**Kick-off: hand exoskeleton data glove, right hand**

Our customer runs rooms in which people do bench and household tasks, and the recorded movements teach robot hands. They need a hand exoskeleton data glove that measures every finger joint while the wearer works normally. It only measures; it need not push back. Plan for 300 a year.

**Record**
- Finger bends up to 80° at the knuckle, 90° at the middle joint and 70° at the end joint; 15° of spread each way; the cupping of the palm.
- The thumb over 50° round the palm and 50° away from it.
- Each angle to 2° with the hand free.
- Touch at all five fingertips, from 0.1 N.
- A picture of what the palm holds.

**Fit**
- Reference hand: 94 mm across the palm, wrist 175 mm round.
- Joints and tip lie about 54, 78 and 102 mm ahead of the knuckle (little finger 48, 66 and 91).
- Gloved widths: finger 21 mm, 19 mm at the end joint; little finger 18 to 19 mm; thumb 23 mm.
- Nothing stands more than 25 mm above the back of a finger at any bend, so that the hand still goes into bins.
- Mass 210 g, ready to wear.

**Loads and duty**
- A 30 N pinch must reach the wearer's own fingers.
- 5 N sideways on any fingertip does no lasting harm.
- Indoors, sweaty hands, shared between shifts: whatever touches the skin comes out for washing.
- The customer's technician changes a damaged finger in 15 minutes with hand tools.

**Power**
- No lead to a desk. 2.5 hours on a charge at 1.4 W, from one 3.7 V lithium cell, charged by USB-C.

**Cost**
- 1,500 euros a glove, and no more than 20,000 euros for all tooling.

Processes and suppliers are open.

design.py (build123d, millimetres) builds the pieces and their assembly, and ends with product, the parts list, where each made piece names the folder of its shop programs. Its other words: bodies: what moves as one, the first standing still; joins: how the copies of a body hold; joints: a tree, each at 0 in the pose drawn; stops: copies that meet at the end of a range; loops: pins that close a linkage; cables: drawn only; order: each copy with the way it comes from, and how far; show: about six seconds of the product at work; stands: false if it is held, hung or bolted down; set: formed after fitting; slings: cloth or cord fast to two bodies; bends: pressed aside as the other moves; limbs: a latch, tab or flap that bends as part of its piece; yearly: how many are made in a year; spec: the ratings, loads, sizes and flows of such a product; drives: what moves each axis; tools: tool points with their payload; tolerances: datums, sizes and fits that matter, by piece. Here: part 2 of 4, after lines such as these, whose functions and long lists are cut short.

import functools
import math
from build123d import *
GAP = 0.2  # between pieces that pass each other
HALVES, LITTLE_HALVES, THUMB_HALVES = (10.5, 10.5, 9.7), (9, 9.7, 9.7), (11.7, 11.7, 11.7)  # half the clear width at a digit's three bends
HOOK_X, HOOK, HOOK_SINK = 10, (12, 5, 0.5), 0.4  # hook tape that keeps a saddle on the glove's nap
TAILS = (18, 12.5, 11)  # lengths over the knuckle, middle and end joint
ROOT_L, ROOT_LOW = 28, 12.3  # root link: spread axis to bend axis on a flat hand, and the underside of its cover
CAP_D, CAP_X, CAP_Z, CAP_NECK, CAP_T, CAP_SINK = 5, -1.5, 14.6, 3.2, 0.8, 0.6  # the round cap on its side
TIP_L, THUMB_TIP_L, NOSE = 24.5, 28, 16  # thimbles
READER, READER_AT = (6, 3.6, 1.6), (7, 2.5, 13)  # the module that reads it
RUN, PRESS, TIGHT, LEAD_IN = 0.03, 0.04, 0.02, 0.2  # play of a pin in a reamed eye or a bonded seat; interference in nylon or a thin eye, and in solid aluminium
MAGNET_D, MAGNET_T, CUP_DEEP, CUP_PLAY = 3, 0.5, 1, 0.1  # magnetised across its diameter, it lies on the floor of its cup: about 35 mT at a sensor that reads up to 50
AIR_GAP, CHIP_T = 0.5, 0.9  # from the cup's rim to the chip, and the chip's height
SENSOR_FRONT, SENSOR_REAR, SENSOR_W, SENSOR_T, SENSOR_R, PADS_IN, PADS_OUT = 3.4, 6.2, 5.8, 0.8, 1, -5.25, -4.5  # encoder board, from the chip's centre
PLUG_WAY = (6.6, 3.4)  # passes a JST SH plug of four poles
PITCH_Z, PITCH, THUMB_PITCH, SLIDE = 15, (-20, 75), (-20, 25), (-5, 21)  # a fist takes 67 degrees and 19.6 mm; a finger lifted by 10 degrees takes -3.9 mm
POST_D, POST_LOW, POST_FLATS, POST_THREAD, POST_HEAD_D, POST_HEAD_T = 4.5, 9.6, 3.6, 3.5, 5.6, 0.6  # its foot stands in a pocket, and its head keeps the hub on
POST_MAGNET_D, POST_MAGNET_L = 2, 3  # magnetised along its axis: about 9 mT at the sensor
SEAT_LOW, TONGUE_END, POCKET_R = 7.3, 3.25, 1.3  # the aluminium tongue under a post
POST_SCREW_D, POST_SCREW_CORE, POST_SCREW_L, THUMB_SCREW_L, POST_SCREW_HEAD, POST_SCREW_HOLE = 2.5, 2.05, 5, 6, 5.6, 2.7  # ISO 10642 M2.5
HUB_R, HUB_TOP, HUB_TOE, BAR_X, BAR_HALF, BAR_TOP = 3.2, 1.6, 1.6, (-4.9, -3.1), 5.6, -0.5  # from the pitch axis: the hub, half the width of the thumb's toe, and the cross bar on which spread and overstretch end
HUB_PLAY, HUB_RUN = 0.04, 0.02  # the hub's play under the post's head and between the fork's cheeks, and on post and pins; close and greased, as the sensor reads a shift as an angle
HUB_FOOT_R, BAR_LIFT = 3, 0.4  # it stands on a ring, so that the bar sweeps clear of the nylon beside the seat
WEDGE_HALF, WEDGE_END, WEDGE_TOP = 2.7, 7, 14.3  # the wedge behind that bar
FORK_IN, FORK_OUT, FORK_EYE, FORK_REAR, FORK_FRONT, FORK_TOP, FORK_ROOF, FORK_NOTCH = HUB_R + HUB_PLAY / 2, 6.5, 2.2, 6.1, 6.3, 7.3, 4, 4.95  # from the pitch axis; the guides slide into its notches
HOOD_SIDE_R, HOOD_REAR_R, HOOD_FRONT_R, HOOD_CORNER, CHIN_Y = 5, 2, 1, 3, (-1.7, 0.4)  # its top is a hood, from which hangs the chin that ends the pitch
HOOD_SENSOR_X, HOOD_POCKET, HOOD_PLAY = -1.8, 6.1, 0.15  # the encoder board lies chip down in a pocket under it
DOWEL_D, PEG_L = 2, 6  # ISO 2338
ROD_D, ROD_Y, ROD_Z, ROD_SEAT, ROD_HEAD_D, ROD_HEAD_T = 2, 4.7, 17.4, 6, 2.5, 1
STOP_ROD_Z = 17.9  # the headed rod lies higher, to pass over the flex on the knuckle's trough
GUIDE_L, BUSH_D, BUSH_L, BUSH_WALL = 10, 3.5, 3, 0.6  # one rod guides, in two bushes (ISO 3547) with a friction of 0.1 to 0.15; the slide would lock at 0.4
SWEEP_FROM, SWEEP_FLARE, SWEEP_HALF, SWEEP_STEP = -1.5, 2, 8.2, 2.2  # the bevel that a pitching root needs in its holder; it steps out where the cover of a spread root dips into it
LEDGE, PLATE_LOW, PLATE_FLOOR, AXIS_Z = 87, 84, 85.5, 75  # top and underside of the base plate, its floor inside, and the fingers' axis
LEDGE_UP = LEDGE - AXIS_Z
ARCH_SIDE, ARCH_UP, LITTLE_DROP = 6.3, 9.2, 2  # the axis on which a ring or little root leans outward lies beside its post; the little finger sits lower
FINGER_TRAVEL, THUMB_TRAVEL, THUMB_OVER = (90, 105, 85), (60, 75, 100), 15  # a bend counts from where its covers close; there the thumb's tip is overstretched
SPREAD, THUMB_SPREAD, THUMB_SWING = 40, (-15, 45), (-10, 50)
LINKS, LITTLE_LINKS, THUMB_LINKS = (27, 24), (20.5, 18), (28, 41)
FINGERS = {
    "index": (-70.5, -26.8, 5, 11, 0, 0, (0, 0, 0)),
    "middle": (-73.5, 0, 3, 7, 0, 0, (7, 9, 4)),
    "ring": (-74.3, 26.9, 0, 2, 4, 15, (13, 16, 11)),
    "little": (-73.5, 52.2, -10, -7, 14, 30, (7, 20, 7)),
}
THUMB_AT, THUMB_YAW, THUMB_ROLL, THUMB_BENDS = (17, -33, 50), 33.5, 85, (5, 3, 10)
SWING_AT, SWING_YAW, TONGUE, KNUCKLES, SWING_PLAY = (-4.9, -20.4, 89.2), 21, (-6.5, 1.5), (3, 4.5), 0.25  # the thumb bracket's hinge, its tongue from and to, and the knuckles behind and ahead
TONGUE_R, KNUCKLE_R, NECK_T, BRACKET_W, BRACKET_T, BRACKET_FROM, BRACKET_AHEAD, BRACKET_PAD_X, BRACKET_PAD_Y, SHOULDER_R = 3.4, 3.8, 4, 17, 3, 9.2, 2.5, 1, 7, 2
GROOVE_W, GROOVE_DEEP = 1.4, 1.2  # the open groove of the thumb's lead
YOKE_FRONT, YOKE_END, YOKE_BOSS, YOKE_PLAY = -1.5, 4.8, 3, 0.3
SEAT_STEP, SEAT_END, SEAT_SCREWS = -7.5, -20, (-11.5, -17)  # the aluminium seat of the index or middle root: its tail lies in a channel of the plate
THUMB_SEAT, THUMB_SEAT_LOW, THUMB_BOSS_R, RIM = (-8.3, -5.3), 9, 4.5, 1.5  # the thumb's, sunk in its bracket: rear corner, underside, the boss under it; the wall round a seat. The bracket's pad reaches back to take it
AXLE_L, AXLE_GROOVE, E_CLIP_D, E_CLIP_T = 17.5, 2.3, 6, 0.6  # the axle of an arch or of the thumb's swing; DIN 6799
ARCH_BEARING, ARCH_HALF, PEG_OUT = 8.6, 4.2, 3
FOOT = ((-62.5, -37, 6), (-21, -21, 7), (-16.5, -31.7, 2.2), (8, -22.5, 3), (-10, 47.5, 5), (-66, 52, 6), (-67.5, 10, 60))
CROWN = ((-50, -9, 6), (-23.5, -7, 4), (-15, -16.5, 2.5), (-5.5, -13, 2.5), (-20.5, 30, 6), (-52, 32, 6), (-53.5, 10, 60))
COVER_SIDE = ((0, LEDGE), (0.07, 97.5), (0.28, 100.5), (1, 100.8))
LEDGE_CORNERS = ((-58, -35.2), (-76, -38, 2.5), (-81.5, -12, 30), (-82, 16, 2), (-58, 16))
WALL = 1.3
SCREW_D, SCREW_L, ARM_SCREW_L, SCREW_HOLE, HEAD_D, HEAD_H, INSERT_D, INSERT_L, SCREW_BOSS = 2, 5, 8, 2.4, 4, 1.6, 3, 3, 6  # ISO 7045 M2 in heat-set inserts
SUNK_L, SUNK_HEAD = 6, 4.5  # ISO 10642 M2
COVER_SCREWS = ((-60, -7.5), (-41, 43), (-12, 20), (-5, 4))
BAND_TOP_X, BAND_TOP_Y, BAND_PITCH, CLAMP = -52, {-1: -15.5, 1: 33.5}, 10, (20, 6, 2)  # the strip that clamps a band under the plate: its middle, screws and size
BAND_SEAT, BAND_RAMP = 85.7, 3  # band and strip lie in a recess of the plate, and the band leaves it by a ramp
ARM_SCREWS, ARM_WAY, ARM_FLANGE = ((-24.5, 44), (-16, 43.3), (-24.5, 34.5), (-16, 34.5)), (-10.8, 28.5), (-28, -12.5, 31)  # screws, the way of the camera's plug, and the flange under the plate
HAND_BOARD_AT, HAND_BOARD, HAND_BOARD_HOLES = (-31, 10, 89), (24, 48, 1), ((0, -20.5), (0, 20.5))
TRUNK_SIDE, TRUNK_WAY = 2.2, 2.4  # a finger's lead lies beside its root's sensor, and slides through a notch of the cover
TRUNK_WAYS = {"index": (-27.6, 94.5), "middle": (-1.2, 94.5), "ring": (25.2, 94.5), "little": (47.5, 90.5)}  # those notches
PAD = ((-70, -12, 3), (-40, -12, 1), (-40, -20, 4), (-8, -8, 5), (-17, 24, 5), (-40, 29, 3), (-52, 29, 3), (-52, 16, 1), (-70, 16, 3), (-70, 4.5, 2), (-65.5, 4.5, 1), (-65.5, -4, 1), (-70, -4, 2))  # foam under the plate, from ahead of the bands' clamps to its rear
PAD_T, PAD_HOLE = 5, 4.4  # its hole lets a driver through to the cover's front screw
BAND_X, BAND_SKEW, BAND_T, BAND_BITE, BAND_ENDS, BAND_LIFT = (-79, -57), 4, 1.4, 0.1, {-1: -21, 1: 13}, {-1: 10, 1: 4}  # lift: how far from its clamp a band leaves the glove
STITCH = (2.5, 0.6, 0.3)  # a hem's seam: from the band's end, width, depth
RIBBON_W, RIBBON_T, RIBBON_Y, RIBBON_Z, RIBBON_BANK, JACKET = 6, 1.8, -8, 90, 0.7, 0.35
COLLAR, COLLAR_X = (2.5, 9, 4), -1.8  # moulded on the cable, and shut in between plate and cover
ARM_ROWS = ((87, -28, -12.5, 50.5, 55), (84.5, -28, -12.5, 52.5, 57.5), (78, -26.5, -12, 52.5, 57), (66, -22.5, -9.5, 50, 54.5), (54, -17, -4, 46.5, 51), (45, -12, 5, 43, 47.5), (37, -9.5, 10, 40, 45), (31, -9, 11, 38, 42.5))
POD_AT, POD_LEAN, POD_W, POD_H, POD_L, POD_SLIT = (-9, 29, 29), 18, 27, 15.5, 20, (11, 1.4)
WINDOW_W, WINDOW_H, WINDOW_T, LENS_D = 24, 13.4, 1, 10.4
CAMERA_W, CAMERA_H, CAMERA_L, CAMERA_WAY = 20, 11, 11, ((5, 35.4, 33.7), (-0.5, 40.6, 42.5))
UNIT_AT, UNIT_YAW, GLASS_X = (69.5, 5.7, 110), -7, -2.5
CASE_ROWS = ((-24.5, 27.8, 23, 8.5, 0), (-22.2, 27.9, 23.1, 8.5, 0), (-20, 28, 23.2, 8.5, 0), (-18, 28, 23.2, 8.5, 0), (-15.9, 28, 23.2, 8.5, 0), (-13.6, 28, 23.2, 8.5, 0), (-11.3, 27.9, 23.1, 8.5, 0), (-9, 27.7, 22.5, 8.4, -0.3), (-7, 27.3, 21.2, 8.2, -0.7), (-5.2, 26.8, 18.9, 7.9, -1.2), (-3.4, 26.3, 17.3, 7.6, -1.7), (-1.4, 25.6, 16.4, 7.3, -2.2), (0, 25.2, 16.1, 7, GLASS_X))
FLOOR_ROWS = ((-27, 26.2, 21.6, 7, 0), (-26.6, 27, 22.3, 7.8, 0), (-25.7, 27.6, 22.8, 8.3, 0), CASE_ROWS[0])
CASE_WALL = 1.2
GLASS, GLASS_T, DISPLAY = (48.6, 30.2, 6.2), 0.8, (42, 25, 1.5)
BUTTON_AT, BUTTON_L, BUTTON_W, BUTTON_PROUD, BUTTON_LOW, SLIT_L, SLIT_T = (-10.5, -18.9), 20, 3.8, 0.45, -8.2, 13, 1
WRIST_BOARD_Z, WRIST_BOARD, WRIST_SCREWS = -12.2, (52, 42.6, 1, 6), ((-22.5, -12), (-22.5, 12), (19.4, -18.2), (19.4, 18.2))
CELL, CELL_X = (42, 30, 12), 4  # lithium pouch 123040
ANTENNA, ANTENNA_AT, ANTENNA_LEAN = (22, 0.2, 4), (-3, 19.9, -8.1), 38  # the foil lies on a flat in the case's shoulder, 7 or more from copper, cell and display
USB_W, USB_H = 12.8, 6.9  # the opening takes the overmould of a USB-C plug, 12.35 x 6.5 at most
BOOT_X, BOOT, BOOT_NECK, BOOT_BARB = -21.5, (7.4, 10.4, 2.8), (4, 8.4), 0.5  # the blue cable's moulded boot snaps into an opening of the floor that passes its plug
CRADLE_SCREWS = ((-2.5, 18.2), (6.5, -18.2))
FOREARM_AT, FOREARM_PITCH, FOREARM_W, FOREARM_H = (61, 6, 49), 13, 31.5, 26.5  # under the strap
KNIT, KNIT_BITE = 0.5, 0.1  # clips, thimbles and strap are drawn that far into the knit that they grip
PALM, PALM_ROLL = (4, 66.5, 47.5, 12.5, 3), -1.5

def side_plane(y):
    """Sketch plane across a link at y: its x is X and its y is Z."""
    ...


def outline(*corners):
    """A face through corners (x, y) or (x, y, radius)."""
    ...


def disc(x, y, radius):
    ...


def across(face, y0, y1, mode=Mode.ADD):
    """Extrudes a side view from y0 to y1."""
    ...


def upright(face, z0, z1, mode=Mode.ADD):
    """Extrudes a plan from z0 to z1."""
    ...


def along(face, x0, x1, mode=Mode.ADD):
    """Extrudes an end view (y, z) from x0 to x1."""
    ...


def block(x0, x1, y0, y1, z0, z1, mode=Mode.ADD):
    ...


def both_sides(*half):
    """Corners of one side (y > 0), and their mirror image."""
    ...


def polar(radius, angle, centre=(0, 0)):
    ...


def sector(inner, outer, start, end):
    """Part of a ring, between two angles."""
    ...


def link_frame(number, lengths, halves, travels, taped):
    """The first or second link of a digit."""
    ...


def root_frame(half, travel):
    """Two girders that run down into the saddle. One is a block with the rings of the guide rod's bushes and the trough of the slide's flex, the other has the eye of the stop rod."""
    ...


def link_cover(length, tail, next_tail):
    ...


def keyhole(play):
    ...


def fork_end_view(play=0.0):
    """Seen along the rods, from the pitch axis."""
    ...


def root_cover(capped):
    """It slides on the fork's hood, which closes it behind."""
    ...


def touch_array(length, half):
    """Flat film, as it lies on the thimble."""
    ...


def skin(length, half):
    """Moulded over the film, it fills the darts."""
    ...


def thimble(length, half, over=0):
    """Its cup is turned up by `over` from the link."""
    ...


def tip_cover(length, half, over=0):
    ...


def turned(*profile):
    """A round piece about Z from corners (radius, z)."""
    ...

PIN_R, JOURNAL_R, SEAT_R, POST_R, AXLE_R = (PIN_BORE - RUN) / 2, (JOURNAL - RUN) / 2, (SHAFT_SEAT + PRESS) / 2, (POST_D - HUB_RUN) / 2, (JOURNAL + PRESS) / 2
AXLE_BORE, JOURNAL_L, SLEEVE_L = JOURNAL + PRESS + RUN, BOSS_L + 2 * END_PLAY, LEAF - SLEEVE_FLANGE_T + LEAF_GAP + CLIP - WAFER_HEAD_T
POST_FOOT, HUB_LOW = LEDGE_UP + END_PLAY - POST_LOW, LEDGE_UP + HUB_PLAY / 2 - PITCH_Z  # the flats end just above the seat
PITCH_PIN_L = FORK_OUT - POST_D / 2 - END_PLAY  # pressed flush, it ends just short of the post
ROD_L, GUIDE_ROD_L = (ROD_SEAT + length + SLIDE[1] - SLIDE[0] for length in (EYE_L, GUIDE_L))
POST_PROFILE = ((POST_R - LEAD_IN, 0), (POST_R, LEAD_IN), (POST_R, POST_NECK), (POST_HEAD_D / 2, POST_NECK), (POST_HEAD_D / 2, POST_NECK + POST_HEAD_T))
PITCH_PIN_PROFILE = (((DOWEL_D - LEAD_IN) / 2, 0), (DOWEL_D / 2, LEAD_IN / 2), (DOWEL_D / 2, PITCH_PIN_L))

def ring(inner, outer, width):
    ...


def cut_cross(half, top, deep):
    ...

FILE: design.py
def make_e_clip():
    """Open toward +X."""
    with BuildPart() as clip:
        upright(disc(0, 0, E_CLIP_D / 2) - disc(0, 0, AXLE_GROOVE / 2) - outline((0, -0.97), (E_CLIP_D, -1.6), (E_CLIP_D, 1.6), (0, 0.97)), 0, E_CLIP_T)
    return clip.part


def make_root_post():
    """Its magnet lies where the spread and pitch axes cross, so that one sensor on the fork reads both. The hole runs along the flats, and so turns the poles along the finger, never along the pitch axis."""
    centre, thread, core = PITCH_Z - POST_LOW, POST_SCREW_D / 2, POST_SCREW_CORE / 2
    with BuildPart() as post:
        revolve(Plane.XZ * outline((thread, 0), *POST_PROFILE, (0, POST_PROFILE[-1][1]), (0, centre - GAP), (core, centre - GAP), (core, POST_THREAD), (thread, POST_THREAD)), Axis.Z)
        for side in (1, -1):
            block(-POST_D, POST_D, side * POST_FLATS / 2, side * POST_D, 0, POST_FOOT, Mode.SUBTRACT)
        along(disc(0, centre, (POST_MAGNET_D + CUP_PLAY) / 2), -POST_MAGNET_L / 2, POST_D, Mode.SUBTRACT)
    return post.part


def sunk_screw(d, length, head, key, deep):
    with BuildPart() as screw:
        revolve(Plane.XZ * outline((0, -length), (d / 2, -length), (d / 2, (d - head) / 2), (head / 2, 0), (0, 0)), Axis.Z)
        with BuildSketch():
            RegularPolygon(key / 2, 6, major_radius=False)
        extrude(amount=-deep, mode=Mode.SUBTRACT)
    return screw.part


def make_post_screw():
    return sunk_screw(POST_SCREW_D, POST_SCREW_L, POST_SCREW_HEAD, 1.5, 1.1)


def make_thumb_post_screw():
    return sunk_screw(POST_SCREW_D, THUMB_SCREW_L, POST_SCREW_HEAD, 1.5, 1.1)


def make_sunk_screw():
    return sunk_screw(SCREW_D, SUNK_L, SUNK_HEAD, 1.3, 0.9)


def hub_plan(pitch):
    """Ring and cross bar; where the pitch is to end early, also a toe on which the fork's chin lands."""
    early = math.radians(PITCH[1] - pitch)
    toe = (TONGUE_END - BAR_TOP * math.sin(early)) / math.cos(early)
    with BuildSketch(mode=Mode.PRIVATE) as plan:
        Circle(HUB_R)
        add(both_sides((BAR_X[0], BAR_HALF, 0.5), (BAR_X[1], BAR_HALF, 0.5)))
        fillet(plan.vertices().filter_by(lambda v: abs(v.X - BAR_X[1]) < 1e-4 and abs(v.Y) < HUB_R), POCKET_R)
        if early:
            add(both_sides(polar(HUB_R, math.degrees(math.atan2(HUB_TOE, toe) + math.acos(HUB_R / math.hypot(toe, HUB_TOE)))), (toe, HUB_TOE)))
    return plan.sketch


def hub(pitch):
    """Origin where the spread and pitch axes cross."""
    with BuildPart() as piece:
        upright(disc(0, 0, HUB_FOOT_R), HUB_LOW, HUB_LOW + BAR_LIFT)
        upright(hub_plan(pitch), HUB_LOW + BAR_LIFT, BAR_TOP)
        upright(disc(0, 0, HUB_R), BAR_TOP, HUB_TOP)
        upright(disc(0, 0, POST_D / 2), HUB_LOW, HUB_TOP, Mode.SUBTRACT)
        across(disc(0, 0, (DOWEL_D + HUB_RUN) / 2), -HUB_R - 1, HUB_R + 1, Mode.SUBTRACT)
    return piece.part


def make_hub():
    return hub(PITCH[1])


def make_thumb_hub():
    return hub(THUMB_PITCH[1])


HOOD_POCKET_X = HOOD_SENSOR_X - SENSOR_FRONT - HOOD_PLAY, HOOD_SENSOR_X + SENSOR_REAR + HOOD_PLAY


def fork_tail(x):
    """A point of the fork's underside, which lies flat on the hub's bar when the finger is overstretched."""
    return x, (BAR_TOP + x * math.sin(math.radians(PITCH[0]))) / math.cos(math.radians(PITCH[0]))


def fork_chin(x):
    """A point of the face that lands on the tongue under the post at the other end of the pitch."""
    return x, (TONGUE_END - x * math.cos(math.radians(PITCH[1]))) / math.sin(math.radians(PITCH[1]))


def fork_side_view():
    hollow = 1.55  # a little over the cutter's radius
    with BuildSketch(mode=Mode.PRIVATE) as view:
        Circle(FORK_EYE)
        add(outline(fork_tail(0), (FORK_EYE, 0), (*fork_chin(FORK_EYE), hollow), fork_chin(FORK_FRONT), (FORK_FRONT, FORK_TOP, HOOD_FRONT_R), (-FORK_REAR, FORK_TOP, HOOD_REAR_R), fork_tail(-FORK_REAR)))
        fillet(view.vertices().sort_by_distance(fork_tail(-FORK_EYE))[0], hollow)
    return view.sketch


def hood_pocket():
    return both_sides(*((x, SENSOR_W / 2 + HOOD_PLAY, POCKET_R) for x in HOOD_POCKET_X))


def make_fork():
    """Two cheeks with the seats of pins and rods, under a hood that shuts the encoder board in. Origin on the pitch axis."""
    with BuildPart() as fork:
        across(fork_side_view(), -FORK_OUT, FORK_OUT)
        along(fork_end_view(), -FORK_REAR - 1, FORK_FRONT + 1, Mode.INTERSECT)
        upright(both_sides((-FORK_REAR, FORK_OUT, HOOD_CORNER), (FORK_FRONT + 1, FORK_OUT)), -FORK_EYE - 1, FORK_TOP + 1, Mode.INTERSECT)
        block(-FORK_REAR, HOOD_POCKET_X[1], -FORK_IN, FORK_IN, -FORK_EYE, FORK_ROOF, Mode.SUBTRACT)
        upright(hood_pocket(), FORK_ROOF, HOOD_POCKET, Mode.SUBTRACT)
        across(disc(0, 0, (DOWEL_D - TIGHT) / 2), -FORK_OUT, FORK_OUT, Mode.SUBTRACT)
        for side, chin, rod_z in zip((-1, 1), CHIN_Y, (STOP_ROD_Z, ROD_Z)):
            block(FORK_EYE, FORK_FRONT, chin, side * FORK_OUT, 0, FORK_NOTCH, Mode.SUBTRACT)
            along(disc(side * ROD_Y, rod_z - PITCH_Z, (ROD_D + RUN) / 2), FORK_EYE - ROD_SEAT, FORK_EYE, Mode.SUBTRACT)
    return fork.part


def make_rod():
    """Straight spring wire; its head ends the slide."""
    return turned((0, 0), (ROD_D / 2 - LEAD_IN, 0), (ROD_D / 2, LEAD_IN), (ROD_D / 2, ROD_L), (ROD_HEAD_D / 2, ROD_L), (ROD_HEAD_D / 2, ROD_L + ROD_HEAD_T), (0, ROD_L + ROD_HEAD_T))


def make_guide_rod():
    """The same wire, without a head."""
    return dowel(GUIDE_ROD_L)


def make_bush():
    return ring(ROD_D + RUN, BUSH_D, BUSH_L)


def magnet(d, thick):
    return turned((0, 0), (d / 2, 0, 0.15), (d / 2, thick, 0.15), (0, thick))


def make_magnet():
    return magnet(MAGNET_D, MAGNET_T)


def make_post_magnet():
    return magnet(POST_MAGNET_D, POST_MAGNET_L)


def dowel(length):
    return turned((0, 0), (DOWEL_D / 2 - 0.2, 0), (DOWEL_D / 2, 0.2), (DOWEL_D / 2, length - 0.2), (DOWEL_D / 2 - 0.2, length), (0, length))


def make_pitch_pin():
    return turned((0, 0), *PITCH_PIN_PROFILE, (0, PITCH_PIN_L))


def make_stop_peg():
    return dowel(PEG_L)


def make_encoder_board():
    with BuildPart() as board:
        upright(both_sides((-SENSOR_REAR, SENSOR_W / 2, SENSOR_R), (SENSOR_FRONT, SENSOR_W / 2, SENSOR_R)), 0, SENSOR_T)
    return board.part


def make_touch_reader():
    with BuildPart() as reader:
        upright(rounded_box(*READER[:2], 0.3), 0, READER[2])
    return reader.part


def make_hook_tape():
    with BuildPart() as tape:
        upright(rounded_box(*HOOK[:2], 1), -HOOK[2], 0)
    return tape.part


def make_root_cap():
    with BuildPart() as cap:
        upright(Pos(-ROOT_L - CAP_X, -CAP_Z) * keyhole(0), 0, CAP_T)
    return cap.part


def make_root_frame():
    return root_frame(HALVES[0], FINGER_TRAVEL[0])


def make_first_frame():
    return link_frame(1, LINKS, HALVES, FINGER_TRAVEL, taped=True)


def make_second_frame():
    return link_frame(2, LINKS, HALVES, FINGER_TRAVEL, taped=False)


def make_thimble():
    return thimble(TIP_L, HALVES[2])


def make_little_root_frame():
    return root_frame(LITTLE_HALVES[0], FINGER_TRAVEL[0])


def make_little_first_frame():
    return link_frame(1, LITTLE_LINKS, LITTLE_HALVES, FINGER_TRAVEL, taped=True)


def make_little_second_frame():
    return link_frame(2, LITTLE_LINKS, LITTLE_HALVES, FINGER_TRAVEL, taped=False)


def make_thumb_root_frame():
    return root_frame(THUMB_HALVES[0], THUMB_TRAVEL[0])


def make_thumb_first_frame():
    return link_frame(1, THUMB_LINKS, THUMB_HALVES, THUMB_TRAVEL, taped=False)


def make_thumb_second_frame():
    return link_frame(2, THUMB_LINKS, THUMB_HALVES, THUMB_TRAVEL, taped=True)


def make_thumb_thimble():
    return thimble(THUMB_TIP_L, THUMB_HALVES[2], THUMB_OVER)


def make_root_cover():
    return root_cover(capped=True)


def make_first_cover():
    return link_cover(LINKS[0], *TAILS[:2])


def make_second_cover():
    return link_cover(LINKS[1], *TAILS[1:])


def make_tip_cover():
    return tip_cover(TIP_L, HALVES[2])


def make_little_first_cover():
    return link_cover(LITTLE_LINKS[0], *TAILS[:2])


def make_little_second_cover():
    return link_cover(LITTLE_LINKS[1], *TAILS[1:])


def make_thumb_root_cover():
    return root_cover(capped=False)


def make_thumb_first_cover():
    return link_cover(THUMB_LINKS[0], *TAILS[:2])


def make_thumb_second_cover():
    return link_cover(THUMB_LINKS[1], *TAILS[1:])


def make_thumb_tip_cover():
    return tip_cover(THUMB_TIP_L, THUMB_HALVES[2], THUMB_OVER)


def make_skin():
    return skin(TIP_L, HALVES[2])


def make_thumb_skin():
    return skin(THUMB_TIP_L, THUMB_HALVES[2])


def make_touch_array():
    return touch_array(TIP_L, HALVES[2])


def make_thumb_touch_array():
    return touch_array(THUMB_TIP_L, THUMB_HALVES[2])


def pan_screw(length):
    with BuildPart() as screw:
        revolve(Plane.XZ * outline((0, -length), (SCREW_D / 2, -length), (SCREW_D / 2, 0), (HEAD_D / 2, 0), (HEAD_D / 2, HEAD_H, 0.7), (0, HEAD_H)), Axis.Z)
        cut_cross(1, HEAD_H, 1)
    return screw.part


def make_screw():
    return pan_screw(SCREW_L)


def make_arm_screw():
    return pan_screw(ARM_SCREW_L)


def make_insert():
    return ring(SCREW_D, INSERT_D, -INSERT_L)


def arch_axis(name):
    """Beside a finger's post, on the axis about which its yoke leans; X forward, Y toward the thumb."""
    return Pos(*FINGERS[name][:2], AXIS_Z - LITTLE_DROP * (name == "little")) * Rot(0, 0, 180) * Pos(0, ARCH_SIDE, ARCH_UP)


def finger_base(name):
    """The frame on which a finger spreads: on the ledge, or on its leaning yoke."""
    return arch_axis(name) * Rot(FINGERS[name][4], 0, 0) * Pos(0, -ARCH_SIDE, -ARCH_UP)


ARCHED = [name for name, finger in FINGERS.items() if finger[5]]
ARCH_FACE = -WEDGE_END - YOKE_PLAY  # the mouth of an arch's bearing
AXLE_BOARD = AXLE_L + AIR_GAP + CHIP_T + SENSOR_T  # from an axle's tip to the back of its encoder board
THUMB_BASE = Pos(*THUMB_AT) * Rot(0, 0, 180 + THUMB_YAW) * Rot(-THUMB_ROLL, 0, 0)
THUMB_MIDDLE, THUMB_SCREW_Z = sum(THUMB_SPREAD) / 2, SEAT_LOW + POST_SCREW_L - THUMB_SCREW_L
SWING = Pos(*SWING_AT) * Rot(0, 0, 180 + SWING_YAW)  # X forward along the hinge, Y outward
SWING_ENDS = TONGUE[0] - SWING_PLAY - KNUCKLES[0], TONGUE[1] + SWING_PLAY + KNUCKLES[1]
TONGUE_X = sum(TONGUE) / 2
COVER_BOSS_Z = LEDGE + 0.4
GATE = Pos(COLLAR_X, RIBBON_Y, RIBBON_Z)
UNIT = Pos(*UNIT_AT) * Rot(0, 0, UNIT_YAW)
FOREARM = Pos(*FOREARM_AT) * Rot(0, FOREARM_PITCH, 0)
POD = Pos(*POD_AT) * Rot(POD_LEAN, 0, 0)


def spot(place, x=0, y=0, z=0):
    return list((place * Pos(x, y, z)).position)


def way(place, x, y, z):
    return list((place * Pos(x, y, z)).position - place.position)


def rounded_box(length, width, radius):
    return both_sides((-length / 2, width / 2, radius), (length / 2, width / 2, radius))


def insert_seat(x, y, mouth, into):
    """The hole for a heat-set insert, with room for the screw's tip behind it."""
    upright(disc(x, y, INSERT_D / 2), mouth, mouth + into * INSERT_L, Mode.SUBTRACT)
    upright(disc(x, y, SCREW_HOLE / 2), mouth, mouth + into * (INSERT_L + 0.9), Mode.SUBTRACT)


def screw_seat(x, y, seat, top, low):
    """The hole for a screw that comes from below, with its head sunk."""
    upright(disc(x, y, SCREW_HOLE / 2), seat, top, Mode.SUBTRACT)
    upright(disc(x, y, HEAD_D / 2 + GAP), low, seat, Mode.SUBTRACT)


def housing_plan(part, inset=0.0):
    """The housing's outline that part of the way from its foot to its crown."""
    face = outline(*(tuple(a + (b - a) * part for a, b in zip(foot, crown)) for foot, crown in zip(FOOT, CROWN)))
    return Face(face.face().outer_wire().offset_2d(-inset)) if inset else face.face()


@functools.cache
def housing_body(wall=0.0):
    """The cover's outside, or with wall the room in it."""
    run = math.dist(FOOT[-1][:2], CROWN[-1][:2])
    side = Edge.make_bezier(*((part * run, z) for part, z in COVER_SIDE))
    rows = [(side @ (k / 9), side % (k / 9)) for k in range(10)]
    return Solid.make_loft([(Pos(0, 0, at.Y - wall * ahead.X) * housing_plan(at.X / run, wall * (0.1 + 0.9 * ahead.Y))).outer_wire() for at, ahead in rows])


def wedge_plan(half_spread, half=WEDGE_HALF, end=-WEDGE_END - 2):
    """The hub's bar lands flat on one of its two faces at each end of the spread."""
    apex = BAR_X[0] / math.cos(math.radians(half_spread))
    return both_sides((apex, 0), (apex - half * math.tan(math.radians(half_spread)), half), (end, half))


def foot_pocket():
    return rounded_box(POST_D + GAP, POST_FLATS + CUP_PLAY, POCKET_R)


def countersink(place, hole, head, depth):
    """Cuts the hole of a countersunk screw along the Z of that place, from its head on."""
    add(place * turned((0, 0), (head / 2, 0), (hole / 2, (head - hole) / 2), (hole / 2, depth), (0, depth)), mode=Mode.SUBTRACT)


def add_post_seat(middle, wedge):
    """What a root post needs of its holder: the wedge, and a pocket for its flats, both turned to the middle of the spread."""
    upright(Rot(0, 0, middle) * wedge, LEDGE_UP, WEDGE_TOP)
    upright(Rot(0, 0, middle) * foot_pocket(), POST_LOW, LEDGE_UP, Mode.SUBTRACT)


def root_seat_plan(play=0.0):
    half = TONGUE_END + play
    return both_sides((SEAT_END - play, half, 0.5), (0, half)) + disc(0, 0, half)


def root_seat_wedge():
    return wedge_plan(SPREAD / 2, TONGUE_END + 1, SEAT_END - 1)


def make_root_seat():
    """Carries the post of the index or middle finger and stops its spread, metal on metal; its tail leads that load into the plate."""
    with BuildPart() as seat:
        upright(root_seat_plan(), SEAT_LOW, LEDGE_UP)
        add_post_seat(0, root_seat_wedge())
        upright(root_seat_plan(), 0, WEDGE_TOP, Mode.INTERSECT)
        block(SEAT_END, SEAT_STEP, -TONGUE_END, TONGUE_END, SEAT_LOW, PLATE_FLOOR - AXIS_Z, Mode.SUBTRACT)
        countersink(Pos(0, 0, SEAT_LOW), POST_SCREW_HOLE, POST_SCREW_HEAD, POST_LOW - SEAT_LOW)
        for x in SEAT_SCREWS:
            upright(disc(x, 0, SCREW_D / 2), SEAT_LOW, WEDGE_TOP, Mode.SUBTRACT)
    return seat.part


def thumb_seat_plan(play=0.0):
    (x, y), half, front = (v - play for v in THUMB_SEAT), TONGUE_END + play, YOKE_FRONT + play
    return outline((x, y, 0.5), (front, y, 0.5), (front, -half, POCKET_R), (0, -half), (0, half), (x, half, 0.5)) + disc(0, 0, half)


def make_thumb_seat():
    """The same for the thumb. It is bonded into the pad of the bracket, and the post's screw goes through both."""
    with BuildPart() as seat:
        upright(thumb_seat_plan(), THUMB_SEAT_LOW, LEDGE_UP)
        add_post_seat(THUMB_MIDDLE, wedge_plan(THUMB_SPREAD[1] - THUMB_MIDDLE))
        upright(thumb_seat_plan(), 0, WEDGE_TOP, Mode.INTERSECT)
        upright(disc(0, 0, POST_SCREW_HOLE / 2), THUMB_SEAT_LOW, POST_LOW, Mode.SUBTRACT)
    return seat.part


def add_seat_channel(place):
    """The channel for a root seat's tail, with its two screws, and the slot for its tongue."""
    low, floor, half = PLATE_LOW - AXIS_Z, PLATE_FLOOR - AXIS_Z, TONGUE_END + GAP / 2
    with BuildPart(mode=Mode.PRIVATE) as walls:
        upright(both_sides((SEAT_END - RIM, half + RIM, RIM), (SEAT_STEP, half + RIM)), low, LEDGE_UP)
    with BuildPart(mode=Mode.PRIVATE) as room:
        upright(root_seat_plan(GAP / 2), floor, WEDGE_TOP)
        block(SEAT_STEP - GAP, 0, -half, half, low, floor)
    add(place * walls.part)
    add(place * room.part, mode=Mode.SUBTRACT)
    for x in SEAT_SCREWS:
        countersink(place * Pos(x, 0, low), SCREW_HOLE, SUNK_HEAD, floor - low)


def cut_sweep(place, start, pitch):
    """The bevel that a pitching root needs ahead of its post; it flares with the spread."""
    wide = SWEEP_FLARE + SWEEP_STEP, SWEEP_HALF + SWEEP_STEP
    with BuildPart(mode=Mode.PRIVATE) as room:
        upright(both_sides((start, SWEEP_HALF), (SWEEP_FLARE, SWEEP_HALF), wide, polar(16, SPREAD / 2, wide)), 0, LEDGE_UP + 1)
        across(outline((start, LEDGE_UP), polar(30, -pitch, (start, LEDGE_UP)), (30, LEDGE_UP + 1), (start, LEDGE_UP + 1)), -20, 20, Mode.INTERSECT)
    add(place * room.part, mode=Mode.SUBTRACT)


def cut_tongue_room(open_top):
    """What the thumb bracket's tongue sweeps; the flanks, one in the plate and one in the cover, are the stops of the swing."""
    low, high = THUMB_SWING
    a, b, radius = polar(NECK_T / 2, low - 90), polar(NECK_T / 2, high + 90), TONGUE_R + GAP
    room = outline((0, 0), a, polar(14, low, a), polar(14, high, b), b) + disc(0, 0, radius)
    if open_top:
        room += outline((-9, -radius), (0, -radius), (0, 0), (6, 0), (6, 9), (-9, 9))
    extrude(SWING * (Plane.YZ.offset(TONGUE[0] - SWING_PLAY) * room), TONGUE[1] - TONGUE[0] + 2 * SWING_PLAY, dir=way(SWING, 1, 0, 0), mode=Mode.SUBTRACT)


def add_swing_knuckles():
    """The two knuckles of the thumb bracket's hinge, and the wall that carries its encoder board."""
    low, board = PLATE_LOW - SWING_AT[2], SWING_ENDS[0] + AXLE_BOARD
    with BuildPart(mode=Mode.PRIVATE) as knuckles:
        along(outline((-KNUCKLE_R, low), (KNUCKLE_R, low), (KNUCKLE_R, 0), (-KNUCKLE_R, 0)) + disc(0, 0, KNUCKLE_R), *SWING_ENDS)
        block(board, board + WALL, -SENSOR_REAR, SENSOR_FRONT, low, SENSOR_W / 2)
        block(board - SENSOR_T, board, -SENSOR_REAR, SENSOR_FRONT, low, -SENSOR_W / 2)
    add(SWING * knuckles.part)
    cut_tongue_room(open_top=True)
    extrude(SWING * (Plane.YZ.offset(SWING_ENDS[1]) * disc(0, 0, AXLE_BORE / 2)), AXLE_L + 4, dir=way(SWING, -1, 0, 0), mode=Mode.SUBTRACT)

def add_arch_bearing(name):
    """The bearing of a yoke's axle, the slot whose ends stop its peg, and the pocket for E-clip and encoder board."""
    axis, travel, board, peg = arch_axis(name), FINGERS[name][5], YOKE_FRONT - AXLE_BOARD, (DOWEL_D + YOKE_PLAY) / 2
    ends = [180 + lean + side * math.degrees(YOKE_PLAY / 2 / ARCH_SIDE) for lean, side in ((0, 1), (travel, -1))]
    with BuildPart(mode=Mode.PRIVATE) as boss:
        along(rounded_box(2 * ARCH_HALF, 2 * ARCH_HALF, 1.5), board - WALL, ARCH_FACE)
        with BuildSketch(Plane.YZ.offset(ARCH_FACE)):
            Circle(ARCH_HALF - 1)
            with Locations(*(polar(ARCH_SIDE, end) for end in ends)):
                Circle(peg + WALL + GAP)
            make_hull()
        extrude(amount=-PEG_OUT - WALL)
    with BuildPart(mode=Mode.PRIVATE) as room:
        along(disc(0, 0, AXLE_BORE / 2), board, ARCH_FACE)
        along(sector(ARCH_SIDE - peg, ARCH_SIDE + peg, *ends) + [disc(*polar(ARCH_SIDE, end), peg) for end in ends], ARCH_FACE - PEG_OUT, ARCH_FACE)
        block(board, ARCH_FACE - ARCH_BEARING, -E_CLIP_D / 2 - YOKE_PLAY, E_CLIP_D / 2 + YOKE_PLAY, -SENSOR_FRONT, 2 * ARCH_HALF)
        block(ARCH_FACE, 0, -2 * ARCH_SIDE, ARCH_HALF + GAP, -ARCH_SIDE, ARCH_SIDE)
    add(axis * boss.part)
    add(axis * room.part, mode=Mode.SUBTRACT)


def ribbon_gate(play):
    """Where the blue cable lies on a saddle of the plate, in a notch of the cover."""
    return Pos(COLLAR_X + 6, RIBBON_Y) * rounded_box(12 + 2 * play, RIBBON_W + 0.6 + 2 * play, 0.3)


def band_screws(side):
    return [(BAND_TOP_X + x, BAND_TOP_Y[side]) for x in (-BAND_PITCH / 2, BAND_PITCH / 2)]


def add_band_recess(side):
    """Takes a band's tail and its clamp up out of the hand's way."""
    half, y = (BAND_X[1] - BAND_X[0]) / 2 + 2 * GAP, BAND_TOP_Y[side]
    inner, outer = y - side * (CLAMP[1] / 2 + GAP), y + side * (CLAMP[1] / 2 + BAND_T)
    block(BAND_TOP_X - half, BAND_TOP_X + half + WALL, inner - side * WALL, outer + side * BAND_RAMP, PLATE_LOW, LEDGE)
    along(outline((inner, PLATE_LOW), (inner, BAND_SEAT), (outer, BAND_SEAT), (outer + side * BAND_RAMP, PLATE_LOW)), BAND_TOP_X - half, BAND_TOP_X + half, Mode.SUBTRACT)


def make_base_plate():
    with BuildPart() as plate:
        upright(housing_plan(0), PLATE_LOW, LEDGE)
        upright(housing_plan(0, 2), PLATE_FLOOR, LEDGE, Mode.SUBTRACT)
        upright(outline(*LEDGE_CORNERS), PLATE_LOW, LEDGE)
        upright(housing_plan(0, WALL + 0.7) - housing_plan(0, WALL + 1.6), PLATE_LOW, LEDGE + 0.8)  # the lip that locates the cover
        for side in (1, -1):
            add_band_recess(side)
        x0, x1, inner = ARM_FLANGE
        upright(outline((x0 - 2, inner - 4), (x1 - 1, inner - 4), (x1, ARM_SCREWS[1][1]), (x0 - 2, ARM_SCREWS[0][1] + 3)), PLATE_LOW, LEDGE + 0.8)  # thicker over the camera's flange
        for x, y in COVER_SCREWS:
            upright(disc(x, y, SCREW_BOSS / 2 + 0.5), PLATE_LOW, COVER_BOSS_Z)
            screw_seat(x, y, PLATE_LOW + HEAD_H + GAP, LEDGE + 1, PLATE_LOW)
        for screws, mouth in ((band_screws(-1) + band_screws(1), BAND_SEAT), (ARM_SCREWS, PLATE_LOW)):
            for x, y in screws:
                upright(disc(x, y, SCREW_BOSS / 2), mouth, mouth + INSERT_L + 1.7)
                insert_seat(x, y, mouth, 1)
        bx, by, bz = HAND_BOARD_AT
        for x, y in HAND_BOARD_HOLES:
            upright(disc(bx + x, by + y, SCREW_BOSS / 2), PLATE_LOW, bz)
            insert_seat(bx + x, by + y, bz, -1)
            upright(disc(bx + x, by + y, SCREW_HOLE / 2), PLATE_LOW, bz, Mode.SUBTRACT)
        for x in (-9, 9):  # ribs that bear the board under its sockets
            block(bx + x - 0.5, bx + x + 0.5, by - 19, by + 19, PLATE_LOW, bz)
        for name, (_, _, middle, *_) in FINGERS.items():
            if name in ARCHED:
                add_arch_bearing(name)
            else:
                cut_sweep(finger_base(name) * Rot(0, 0, middle), SWEEP_FROM, PITCH[1])
                add_seat_channel(finger_base(name) * Rot(0, 0, middle))
        add_swing_knuckles()
        add(upright(ribbon_gate(0), PLATE_LOW, RIBBON_Z, Mode.PRIVATE) & upright(housing_plan(0, 0.7), PLATE_LOW, RIBBON_Z, Mode.PRIVATE))
        upright(Pos(COLLAR_X, RIBBON_Y) * rounded_box(COLLAR[0] + 2.4, COLLAR[1] + 2.4, 1), PLATE_LOW, RIBBON_Z + 1)  # the cup for the cable's collar
        upright(Pos(COLLAR_X, RIBBON_Y) * rounded_box(COLLAR[0] + GAP, COLLAR[1] + GAP, 0.1), RIBBON_Z - COLLAR[2] / 2, RIBBON_Z + 1, Mode.SUBTRACT)
        upright(Pos(-3, 0) * ribbon_gate(0), RIBBON_Z - RIBBON_T / 2, RIBBON_Z + 1, Mode.SUBTRACT)
        upright(Pos(*ARM_WAY) * rounded_box(*PLUG_WAY[::-1], 0.6), PLATE_LOW, LEDGE + 1, Mode.SUBTRACT)
    return plate.part


def make_housing_cover():
    with BuildPart() as cover:
        add(housing_body())
        add(housing_body(WALL), mode=Mode.SUBTRACT)
        with BuildPart(mode=Mode.PRIVATE) as bosses:
            for x, y in COVER_SCREWS:
                upright(disc(x, y, SCREW_BOSS / 2), COVER_BOSS_Z, COVER_SIDE[-1][1])
            upright(Pos(COLLAR_X, RIBBON_Y) * rounded_box(COLLAR[0] - 1, RIBBON_W, 0.3), RIBBON_Z + COLLAR[2] / 2 - KNIT_BITE, COVER_SIDE[-1][1])  # presses the cable's collar into its cup
            add(housing_body(WALL / 2), mode=Mode.INTERSECT)
        add(bosses.part)
        for x, y in COVER_SCREWS:
            insert_seat(x, y, COVER_BOSS_Z, 1)
        for name, (x, _, middle, *_) in FINGERS.items():  # the leads are laid in before the cover comes
            y, z = TRUNK_WAYS[name]
            along(Pos(y, PLATE_LOW) * rounded_box(TRUNK_WAY, 2 * (z - PLATE_LOW) + TRUNK_WAY, 1), x, x + 14, Mode.SUBTRACT)
            if name not in ARCHED:
                extrude(finger_base(name) * Rot(0, 0, middle) * rounded_box(2 * (WEDGE_END + 4), 2 * (TONGUE_END + GAP), 0.1), WEDGE_TOP + GAP, dir=(0, 0, 1), mode=Mode.SUBTRACT)
        extrude(arch_axis("ring") * (Plane.YZ * rounded_box(2 * (ARCH_HALF + GAP), 2 * (ARCH_HALF + GAP), 1.5)), WEDGE_END + 4, dir=(1, 0, 0), mode=Mode.SUBTRACT)
        cut_tongue_room(open_top=False)
        upright(Pos(COLLAR[0], 0) * ribbon_gate(GAP), PLATE_LOW, RIBBON_Z + RIBBON_T / 2, Mode.SUBTRACT)
    return cover.part


def make_base_pad():
    with BuildPart() as pad:
        upright(outline(*PAD) - disc(*COVER_SCREWS[0], PAD_HOLE / 2), 0, PAD_T)
    return pad.part


def make_hand_board():
    length, width, thick = HAND_BOARD
    with BuildPart() as board:
        upright(rounded_box(length, width, 1), 0, thick)
        for x, y in HAND_BOARD_HOLES:
            upright(disc(x, y, 1.1), 0, thick, Mode.SUBTRACT)
    return board.part


def yoke_plan():
    far = ARCH_SIDE + YOKE_BOSS
    tongue = ((YOKE_FRONT, -TONGUE_END, POCKET_R), (0, -TONGUE_END), (0, TONGUE_END), (YOKE_FRONT, TONGUE_END, POCKET_R))
    return outline((-WEDGE_END, -YOKE_END), (YOKE_FRONT, -YOKE_END), *tongue, (YOKE_FRONT, far), (-WEDGE_END, far)) + disc(0, 0, TONGUE_END)


def arch_yoke(middle):
    """In the frame on which its finger spreads: a bar from the axle to the post's seat, with the stop peg behind the post."""
    boss = ARCH_SIDE - YOKE_BOSS, ARCH_SIDE + YOKE_BOSS
    with BuildPart() as yoke:
        upright(yoke_plan(), SEAT_LOW, LEDGE_UP)
        block(-WEDGE_END, YOKE_FRONT, *boss, ARCH_UP - YOKE_BOSS, SEAT_LOW)
        add_post_seat(middle, wedge_plan(SPREAD / 2))
        upright(yoke_plan(), 0, WEDGE_TOP, Mode.INTERSECT)
        countersink(Pos(0, 0, SEAT_LOW), POST_SCREW_HOLE, POST_SCREW_HEAD, POST_LOW - SEAT_LOW)
        along(disc(ARCH_SIDE, ARCH_UP, AXLE_R - TIGHT / 2), -WEDGE_END, YOKE_FRONT, Mode.SUBTRACT)
        along(disc(0, ARCH_UP, (DOWEL_D - TIGHT) / 2), -WEDGE_END, PEG_L - PEG_OUT - WEDGE_END, Mode.SUBTRACT)
    return yoke.part


def make_ring_yoke():
    return arch_yoke(FINGERS["ring"][2])


def make_little_yoke():
    return arch_yoke(FINGERS["little"][2])


def bracket_stations():
    """Planes along the thumb bracket's arc, in its hinge's frame: x across the strip, y out of it."""
    pad = SWING.inverse() * THUMB_BASE * Pos(BRACKET_PAD_X, -BRACKET_PAD_Y - 3, LEDGE_UP - BRACKET_T / 2)
    start, ways = Vector(TONGUE_X, BRACKET_FROM, 0), (Vector(0, 1, 0), Vector(way(pad, 0, 1, 0)))
    path = Edge.make_bezier(start, start + ways[0] * 15, pad.position - ways[1] * 12, pad.position)
    planes = []
    for k in range(8):
        t = k / 7
        width, ahead = Vector(1, 0, 0) * (1 - t) + Vector(way(pad, 1, 0, 0)) * t, path % t
        planes.append(Plane(path @ t, x_dir=width - ahead * width.dot(ahead), z_dir=-ahead))
    return planes


def make_thumb_bracket():
    """In the frame of its hinge: a tongue, a curved strip with an open groove for the thumb's lead under it, and the pad that takes the thumb's seat."""
    rear, front = BRACKET_AHEAD - BRACKET_W / 2, BRACKET_AHEAD + BRACKET_W / 2
    low, base, stations = -BRACKET_T / 2, SWING.inverse() * THUMB_BASE, bracket_stations()
    strip = outline((rear, low, 0.8), (-GROOVE_W / 2, low), (-GROOVE_W / 2, low + GROOVE_DEEP), (GROOVE_W / 2, low + GROOVE_DEEP), (GROOVE_W / 2, low), (front, low, 0.8), (front, -low, 0.8), (rear, -low, 0.8))
    with BuildPart() as bracket:
        loft([plane * strip for plane in stations])
        extrude(stations[-1] * strip, 1, dir=way(base, 0, 1, 0))
        edge, end, (x, y), down = -BRACKET_PAD_Y - 3, BRACKET_PAD_X + front, (v - RIM for v in THUMB_SEAT), way(base, 0, 0, -1)
        extrude(base * Pos(0, 0, LEDGE_UP) * outline((BRACKET_PAD_X + rear, edge + 0.5), (end, edge + 0.5), (end, BRACKET_PAD_Y - 2), (x, BRACKET_PAD_Y - 2, 2), (x, y, 2)), LEDGE_UP - SEAT_LOW, dir=down)
        extrude(base * Pos(0, 0, SEAT_LOW) * disc(0, 0, THUMB_BOSS_R), SEAT_LOW - THUMB_SCREW_Z, dir=down)
        cut_sweep(base, SWEEP_FROM - 1, THUMB_PITCH[1])
        extrude(base * Pos(0, 0, LEDGE_UP) * thumb_seat_plan(GAP / 2), LEDGE_UP - THUMB_SEAT_LOW, dir=down, mode=Mode.SUBTRACT)
        countersink(base * Pos(0, 0, THUMB_SCREW_Z), POST_SCREW_HOLE, POST_SCREW_HEAD, THUMB_SEAT_LOW - THUMB_SCREW_Z)
        shoulder = BRACKET_FROM + SHOULDER_R
        upright(outline((TONGUE_X + front + 1, 0), (TONGUE_X + front + 1, shoulder), (TONGUE_X + front, shoulder), (TONGUE_X + front, BRACKET_FROM, SHOULDER_R - 0.1), (TONGUE[1], BRACKET_FROM), (TONGUE[1], 0)), -NECK_T, NECK_T, Mode.SUBTRACT)
        along(outline((0, -NECK_T / 2), (BRACKET_FROM - 2, -NECK_T / 2), (BRACKET_FROM + 0.3, low), (BRACKET_FROM + 0.3, -low), (BRACKET_FROM - 2, NECK_T / 2), (0, NECK_T / 2)) + disc(0, 0, TONGUE_R) - disc(0, 0, AXLE_R - TIGHT / 2), *TONGUE)
        block(TONGUE_X - GROOVE_W / 2, TONGUE_X + GROOVE_W / 2, -TONGUE_R - 1, BRACKET_FROM + 0.5, -TONGUE_R - 1, low + GROOVE_DEEP, Mode.SUBTRACT)
    return bracket.part


def oval(half_w, half_h, full=2.0, shear=0.0):
    """A closed section: an ellipse, squarer with full over 2."""
    turns = [2 * math.pi * k / 24 for k in range(24)]
    reach = [(abs(math.cos(t)) ** full + abs(math.sin(t)) ** full) ** (-1 / full) for t in turns]
    points = [(r * half_w * math.cos(t) + shear * r * half_h * math.sin(t), r * half_h * math.sin(t)) for t, r in zip(turns, reach)]
    return Wire([Edge.make_spline([Vector(*p) for p in points], periodic=True, parameters=list(range(25)))])


END_VIEW = Plane.YZ.location


def band_edge(side, grow):
    """End view of a band's inner face, or of what lies that far outside it: from under the plate round the edge of the hand to the palm."""
    y, z, half_w, half_h, full = PALM
    hand = Pos(y, z) * Rot(0, 0, PALM_ROLL) * oval(half_w - BAND_BITE + grow, half_h - BAND_BITE + grow, full).edge()
    start = Vector(BAND_TOP_Y[side] + side * (CLAMP[1] / 2 + 0.3 + grow / 2), BAND_SEAT - BAND_T + grow)
    points = [hand @ ((0.25 - side * k / 96) % 1) for k in range(49)]
    points = [p for p in points if (side * (p.X - BAND_ENDS[side]) > -10 if p.Y < z else side * (p.X - start.X) > BAND_LIFT[side])]
    return Edge.make_spline([start, *points], [Vector(side, -0.5).normalized(), (points[-1] - points[-2]).normalized()], scale=False)


def hand_band(side):
    """Hook-and-loop webbing from its clamp under the plate round one edge of the hand, drawn into the glove's nap that it hooks on; side -1 is the thumb's."""
    (x0, x1), end, z = BAND_X, BAND_ENDS[side], PALM[1]
    inner, outer, tail, top = band_edge(side, 0), band_edge(side, BAND_T), BAND_TOP_Y[side] - side * CLAMP[1] / 2, BAND_TOP_X - (x0 + x1) / 2
    edge = ((0, 0), (0, z), (BAND_SKEW, PLATE_LOW - 4.5), (top, PLATE_LOW - 2), (top, LEDGE))  # its tail is cut to pass behind the roots
    with BuildSketch(mode=Mode.PRIVATE) as section:
        with BuildLine():
            add([inner, outer])
            Line(inner @ 1, outer @ 1)
            Polyline(inner @ 0, (tail, BAND_SEAT - BAND_T), (tail, BAND_SEAT), outer @ 0)
        make_face()
    with BuildPart() as band:
        along(section.sketch, x0 - 1, x1 + top + 1)
        across(outline(*((x1 + x, height) for x, height in edge), *((x0 + x, height) for x, height in reversed(edge))), -70, 70, Mode.INTERSECT)
        upright(Pos((x0 + x1) / 2, end) * (rounded_box(30, 30, 1) - Pos(0, side * 10) * rounded_box(x1 - x0 + 1, 20, 3.5)), 0, z, Mode.SUBTRACT)  # its round end
        seam = end + side * STITCH[0]  # the stitches of the hem
        face = min((outer @ (k / 400) for k in range(200, 401)), key=lambda p: abs(p.X - seam))
        block(x0 + STITCH[0], x1 - STITCH[0], seam - STITCH[1] / 2, seam + STITCH[1] / 2, 0, face.Y + STITCH[2], Mode.SUBTRACT)
        for x, y in band_screws(side):
            upright(disc(x, y, SCREW_HOLE / 2), z, BAND_SEAT, Mode.SUBTRACT)
    return band.part


def make_band_clamp():
    """Its screws' heads lie flush in it."""
    with BuildPart() as strip:
        upright(rounded_box(*CLAMP[:2], 1.5), 0, CLAMP[2])
        with Locations(*((x, 0, CLAMP[2]) for x in (-BAND_PITCH / 2, BAND_PITCH / 2))):
            CounterSinkHole(SCREW_HOLE / 2, SUNK_HEAD / 2, counter_sink_angle=90)
    return strip.part


def make_camera_arm():
    with BuildPart() as arm:
        sections = []
        for z, x0, x1, y0, y1 in ARM_ROWS:  # with a groove for the camera's lead on the side of the hand
            x = (x0 + x1) / 2
            sections.append(Plane.XY.offset(z) * outline((x0, y0, 1), (x - 1.2, y0), (x - 1.2, y0 + 1.8), (x + 1.2, y0 + 1.8), (x + 1.2, y0), (x1, y0, 1), (x1, y1, 1.5), (x0, y1, 1.5)))
        loft(sections)
        (x0, x1, inner), y0, low = ARM_FLANGE, ARM_ROWS[1][3], PLATE_LOW - ARM_SCREW_L + INSERT_L
        along(outline((inner, low, 1), (y0 - 4, low, 3), (y0 + 0.5, low - 4), (y0 + 2.4, low - 4), (y0 + 2.4, LEDGE - 0.5), (y0 - 2.6, LEDGE - 0.5), (y0 - 2.6, PLATE_LOW), (inner, PLATE_LOW)), x0 + 0.5, x1 - 0.5)
        along(outline((inner, low - 6), (y0 + 1.5, low - 6), (y0 + 1.5, low + 1, 2.5), (inner, low + 1)), (x0 + x1 - GROOVE_W) / 2, (x0 + x1 + GROOVE_W) / 2, Mode.SUBTRACT)
        block((x0 + x1) / 2, (x0 + x1) / 2 + 2 * GROOVE_W, y0 - 3, y0 + 1.5, low - 6, low - 1, Mode.SUBTRACT)
        for x, y in ARM_SCREWS:
            upright(disc(x, y, SCREW_HOLE / 2), low - 1, PLATE_LOW, Mode.SUBTRACT)
        with BuildPart(mode=Mode.PRIVATE) as pod:
            along(rounded_box(POD_W, POD_H, 4), 0, POD_L)
            fillet(pod.faces().sort_by(Axis.X)[-1].edges(), 2.5)
        add(POD * pod.part)
        ahead = way(POD, 1, 0, 0)
        extrude(POD * (Plane.YZ.offset(-3) * rounded_box(WINDOW_W + GAP, WINDOW_H + GAP, 3.1)), 3 + WINDOW_T, dir=ahead, mode=Mode.SUBTRACT)
        extrude(POD * (Plane.YZ * rounded_box(CAMERA_W + 2 * GAP, CAMERA_H + 2 * GAP, 1.2)), CAMERA_L, dir=ahead, mode=Mode.SUBTRACT)
        extrude(POD * (Plane.YZ * rounded_box(CAMERA_W - 2, CAMERA_H - 2, 1.2)), POD_L - WALL, dir=ahead, mode=Mode.SUBTRACT)
        start, end = (Vector(p) for p in CAMERA_WAY)
        extrude(Plane(start, x_dir=Vector(way(POD, 0, 1, 0)).cross(end - start), z_dir=end - start) * rounded_box(*PLUG_WAY, 0.6), (end - start).length, mode=Mode.SUBTRACT)
        extrude(POD * (side_plane(0) * Pos(POD_L / 2 - 1, 0) * rounded_box(*POD_SLIT, POD_SLIT[1] / 2 - 0.05)), POD_W, dir=way(POD, 0, -1, 0), mode=Mode.SUBTRACT)  # vent
    return arm.part


def make_camera_window():
    with BuildPart() as window:
        upright(rounded_box(WINDOW_W, WINDOW_H, 3) - disc(0, 0, LENS_D / 2 + GAP), 0, WINDOW_T)
    return window.part


def make_camera():
    """Board, holder and lens; it looks along +Z from the back of its board."""
    with BuildPart() as camera:
        upright(rounded_box(CAMERA_W, CAMERA_H, 1), 0, 1)
        upright(rounded_box(CAMERA_H - 1, CAMERA_H - 1, 1), 1, 5)
        revolve(Plane.XZ * outline((0, 5), (LENS_D / 2, 5), (LENS_D / 2, CAMERA_L + 0.3, 0.4), (LENS_D / 2 - 1, CAMERA_L + 0.3), (2.8, CAMERA_L - 1.2), (2, CAMERA_L - 0.5, 2.5), (0, CAMERA_L - 0.5)), Axis.Z)
    return camera.part


@functools.cache
def case_body(rows, wall=0.0):
    """The wrist case through its sections, or with wall the room in it."""
    sections = []
    for k, (z, length, width, corner, shift) in enumerate(rows):
        (z0, _, w0, *_), (z1, _, w1, *_) = rows[max(k - 1, 0)], rows[min(k + 1, len(rows) - 1)]
        side = wall * math.hypot(1, (w1 - w0) / (z1 - z0))
        sections.append((Pos(shift, 0, z) * rounded_box(2 * (length - wall), 2 * (width - side), corner - wall)).face().outer_wire())
    return Solid.make_loft(sections)


CASE_SEAM, CASE_LOW = CASE_ROWS[0][0], FLOOR_ROWS[0][0]
WRIST_BOARD_TOP = WRIST_BOARD_Z + WRIST_BOARD[2]
CELL_Z, GUIDE_LOW = CASE_LOW + CASE_WALL, WRIST_BOARD_TOP + 1.4
ANTENNA_FLAT = Pos(*ANTENNA_AT) * Rot(ANTENNA_LEAN, 0, 0)


def button_plan(play=0.0):
    return Pos(*BUTTON_AT) * rounded_box(BUTTON_L + 2 * play, BUTTON_W + 2 * play, BUTTON_W / 2 + play - 0.05)


def make_wrist_case():
    with BuildPart() as case:
        add(case_body(CASE_ROWS))
        with BuildPart(mode=Mode.PRIVATE) as room:
            add(case_body(CASE_ROWS, CASE_WALL))
            block(-40, 40, -40, 40, -GLASS_T - 1, 1, Mode.SUBTRACT)
            extrude(ANTENNA_FLAT * (side_plane(0) * rounded_box(ANTENNA[0] + 2, ANTENNA[2] + 2, 0.5)), CASE_WALL + 1, dir=way(ANTENNA_FLAT, 0, 1, 0), mode=Mode.SUBTRACT)
            for x, y in WRIST_SCREWS:  # bosses, each with a rib to the nearest wall
                rib = Pos(x - 3, y) * rounded_box(6, 2, 0.1) if x < 0 else Pos(x, y + math.copysign(3, y)) * rounded_box(2, 6, 0.1)
                upright(disc(x, y, SCREW_BOSS / 2) + rib, WRIST_BOARD_TOP, 0, Mode.SUBTRACT)
        add(room.part, mode=Mode.SUBTRACT)
        upright(Pos(GLASS_X, 0) * rounded_box(GLASS[0] + GAP, GLASS[1] + GAP, GLASS[2] + GAP / 2), -GLASS_T, 1, Mode.SUBTRACT)
        upright(Pos(GLASS_X, 0) * rounded_box(DISPLAY[0] + 1, DISPLAY[1] + 1, 1.5), -4, 0, Mode.SUBTRACT)
        for x, y in WRIST_SCREWS:
            insert_seat(x, y, WRIST_BOARD_TOP, 1)
        upright(button_plan(GAP), WRIST_BOARD_TOP + 1, 1, Mode.SUBTRACT)
        along(Pos(0, WRIST_BOARD_TOP + 1.65) * rounded_box(USB_W, USB_H, 2.2), WRIST_BOARD[0] / 2 - 2, WRIST_BOARD[0], Mode.SUBTRACT)
    return case.part


def make_wrist_floor():
    with BuildPart() as floor:
        add(case_body(FLOOR_ROWS))
        _, length, width, corner, _ = CASE_ROWS[0]
        lip = CASE_WALL + GAP
        upright(rounded_box(2 * (length - lip), 2 * (width - lip), corner - lip), CASE_SEAM, CASE_SEAM + 1.2)
        upright(rounded_box(2 * (length - lip - 0.9), 2 * (width - lip - 0.9), corner - lip - 0.9), CELL_Z, 0, Mode.SUBTRACT)
        for x, y in WRIST_SCREWS:
            upright(disc(x, y, SCREW_BOSS / 2 + 0.1), CASE_SEAM - 1.5, WRIST_BOARD_Z)
            screw_seat(x, y, WRIST_BOARD_TOP + INSERT_L - SCREW_L, WRIST_BOARD_Z, CASE_LOW)
        for x, y in CRADLE_SCREWS:
            upright(disc(x, y, SCREW_BOSS / 2), CELL_Z, CASE_LOW + SCREW_L - INSERT_L)
            upright(disc(x, y, SCREW_HOLE / 2), CASE_LOW, CASE_SEAM, Mode.SUBTRACT)
            rib = math.copysign(CELL[1] / 2 + 0.6, y)  # locates the cell, and keeps its pouch off the screw's head
            block(x - 4, x + 4, rib - 0.4, rib + 0.4, CELL_Z, CELL_Z + CELL[2] / 2 + 0.5)
        upright(Pos(BOOT_X, 0) * rounded_box(*BOOT_NECK, 0.6), CASE_LOW, CELL_Z, Mode.SUBTRACT)
    return floor.part


def make_glass():
    with BuildPart() as glass:
        upright(rounded_box(*GLASS), -GLASS_T, 0)
        chamfer(glass.faces().sort_by(Axis.Z)[-1].edges(), 0.3)
    return glass.part


def make_display():
    with BuildPart() as display:
        upright(rounded_box(DISPLAY[0], DISPLAY[1], 1.2), -DISPLAY[2], 0)
    return display.part


def make_antenna():
    with BuildPart() as antenna:
        block(-ANTENNA[0] / 2, ANTENNA[0] / 2, -ANTENNA[1], 0, -ANTENNA[2] / 2, ANTENNA[2] / 2)
    return antenna.part


def make_cell():
    with BuildPart() as cell:
        along(Pos(0, CELL[2] / 2) * rounded_box(CELL[1], CELL[2], 2.4), -CELL[0] / 2, CELL[0] / 2)
    return cell.part


def make_wrist_board():
    length, width, thick, corner = WRIST_BOARD
    with BuildPart() as board:
        upright(rounded_box(length, width, corner), 0, thick)
        for x, y in WRIST_SCREWS:
            upright(disc(x, y, 1.1), 0, thick, Mode.SUBTRACT)
    return board.part
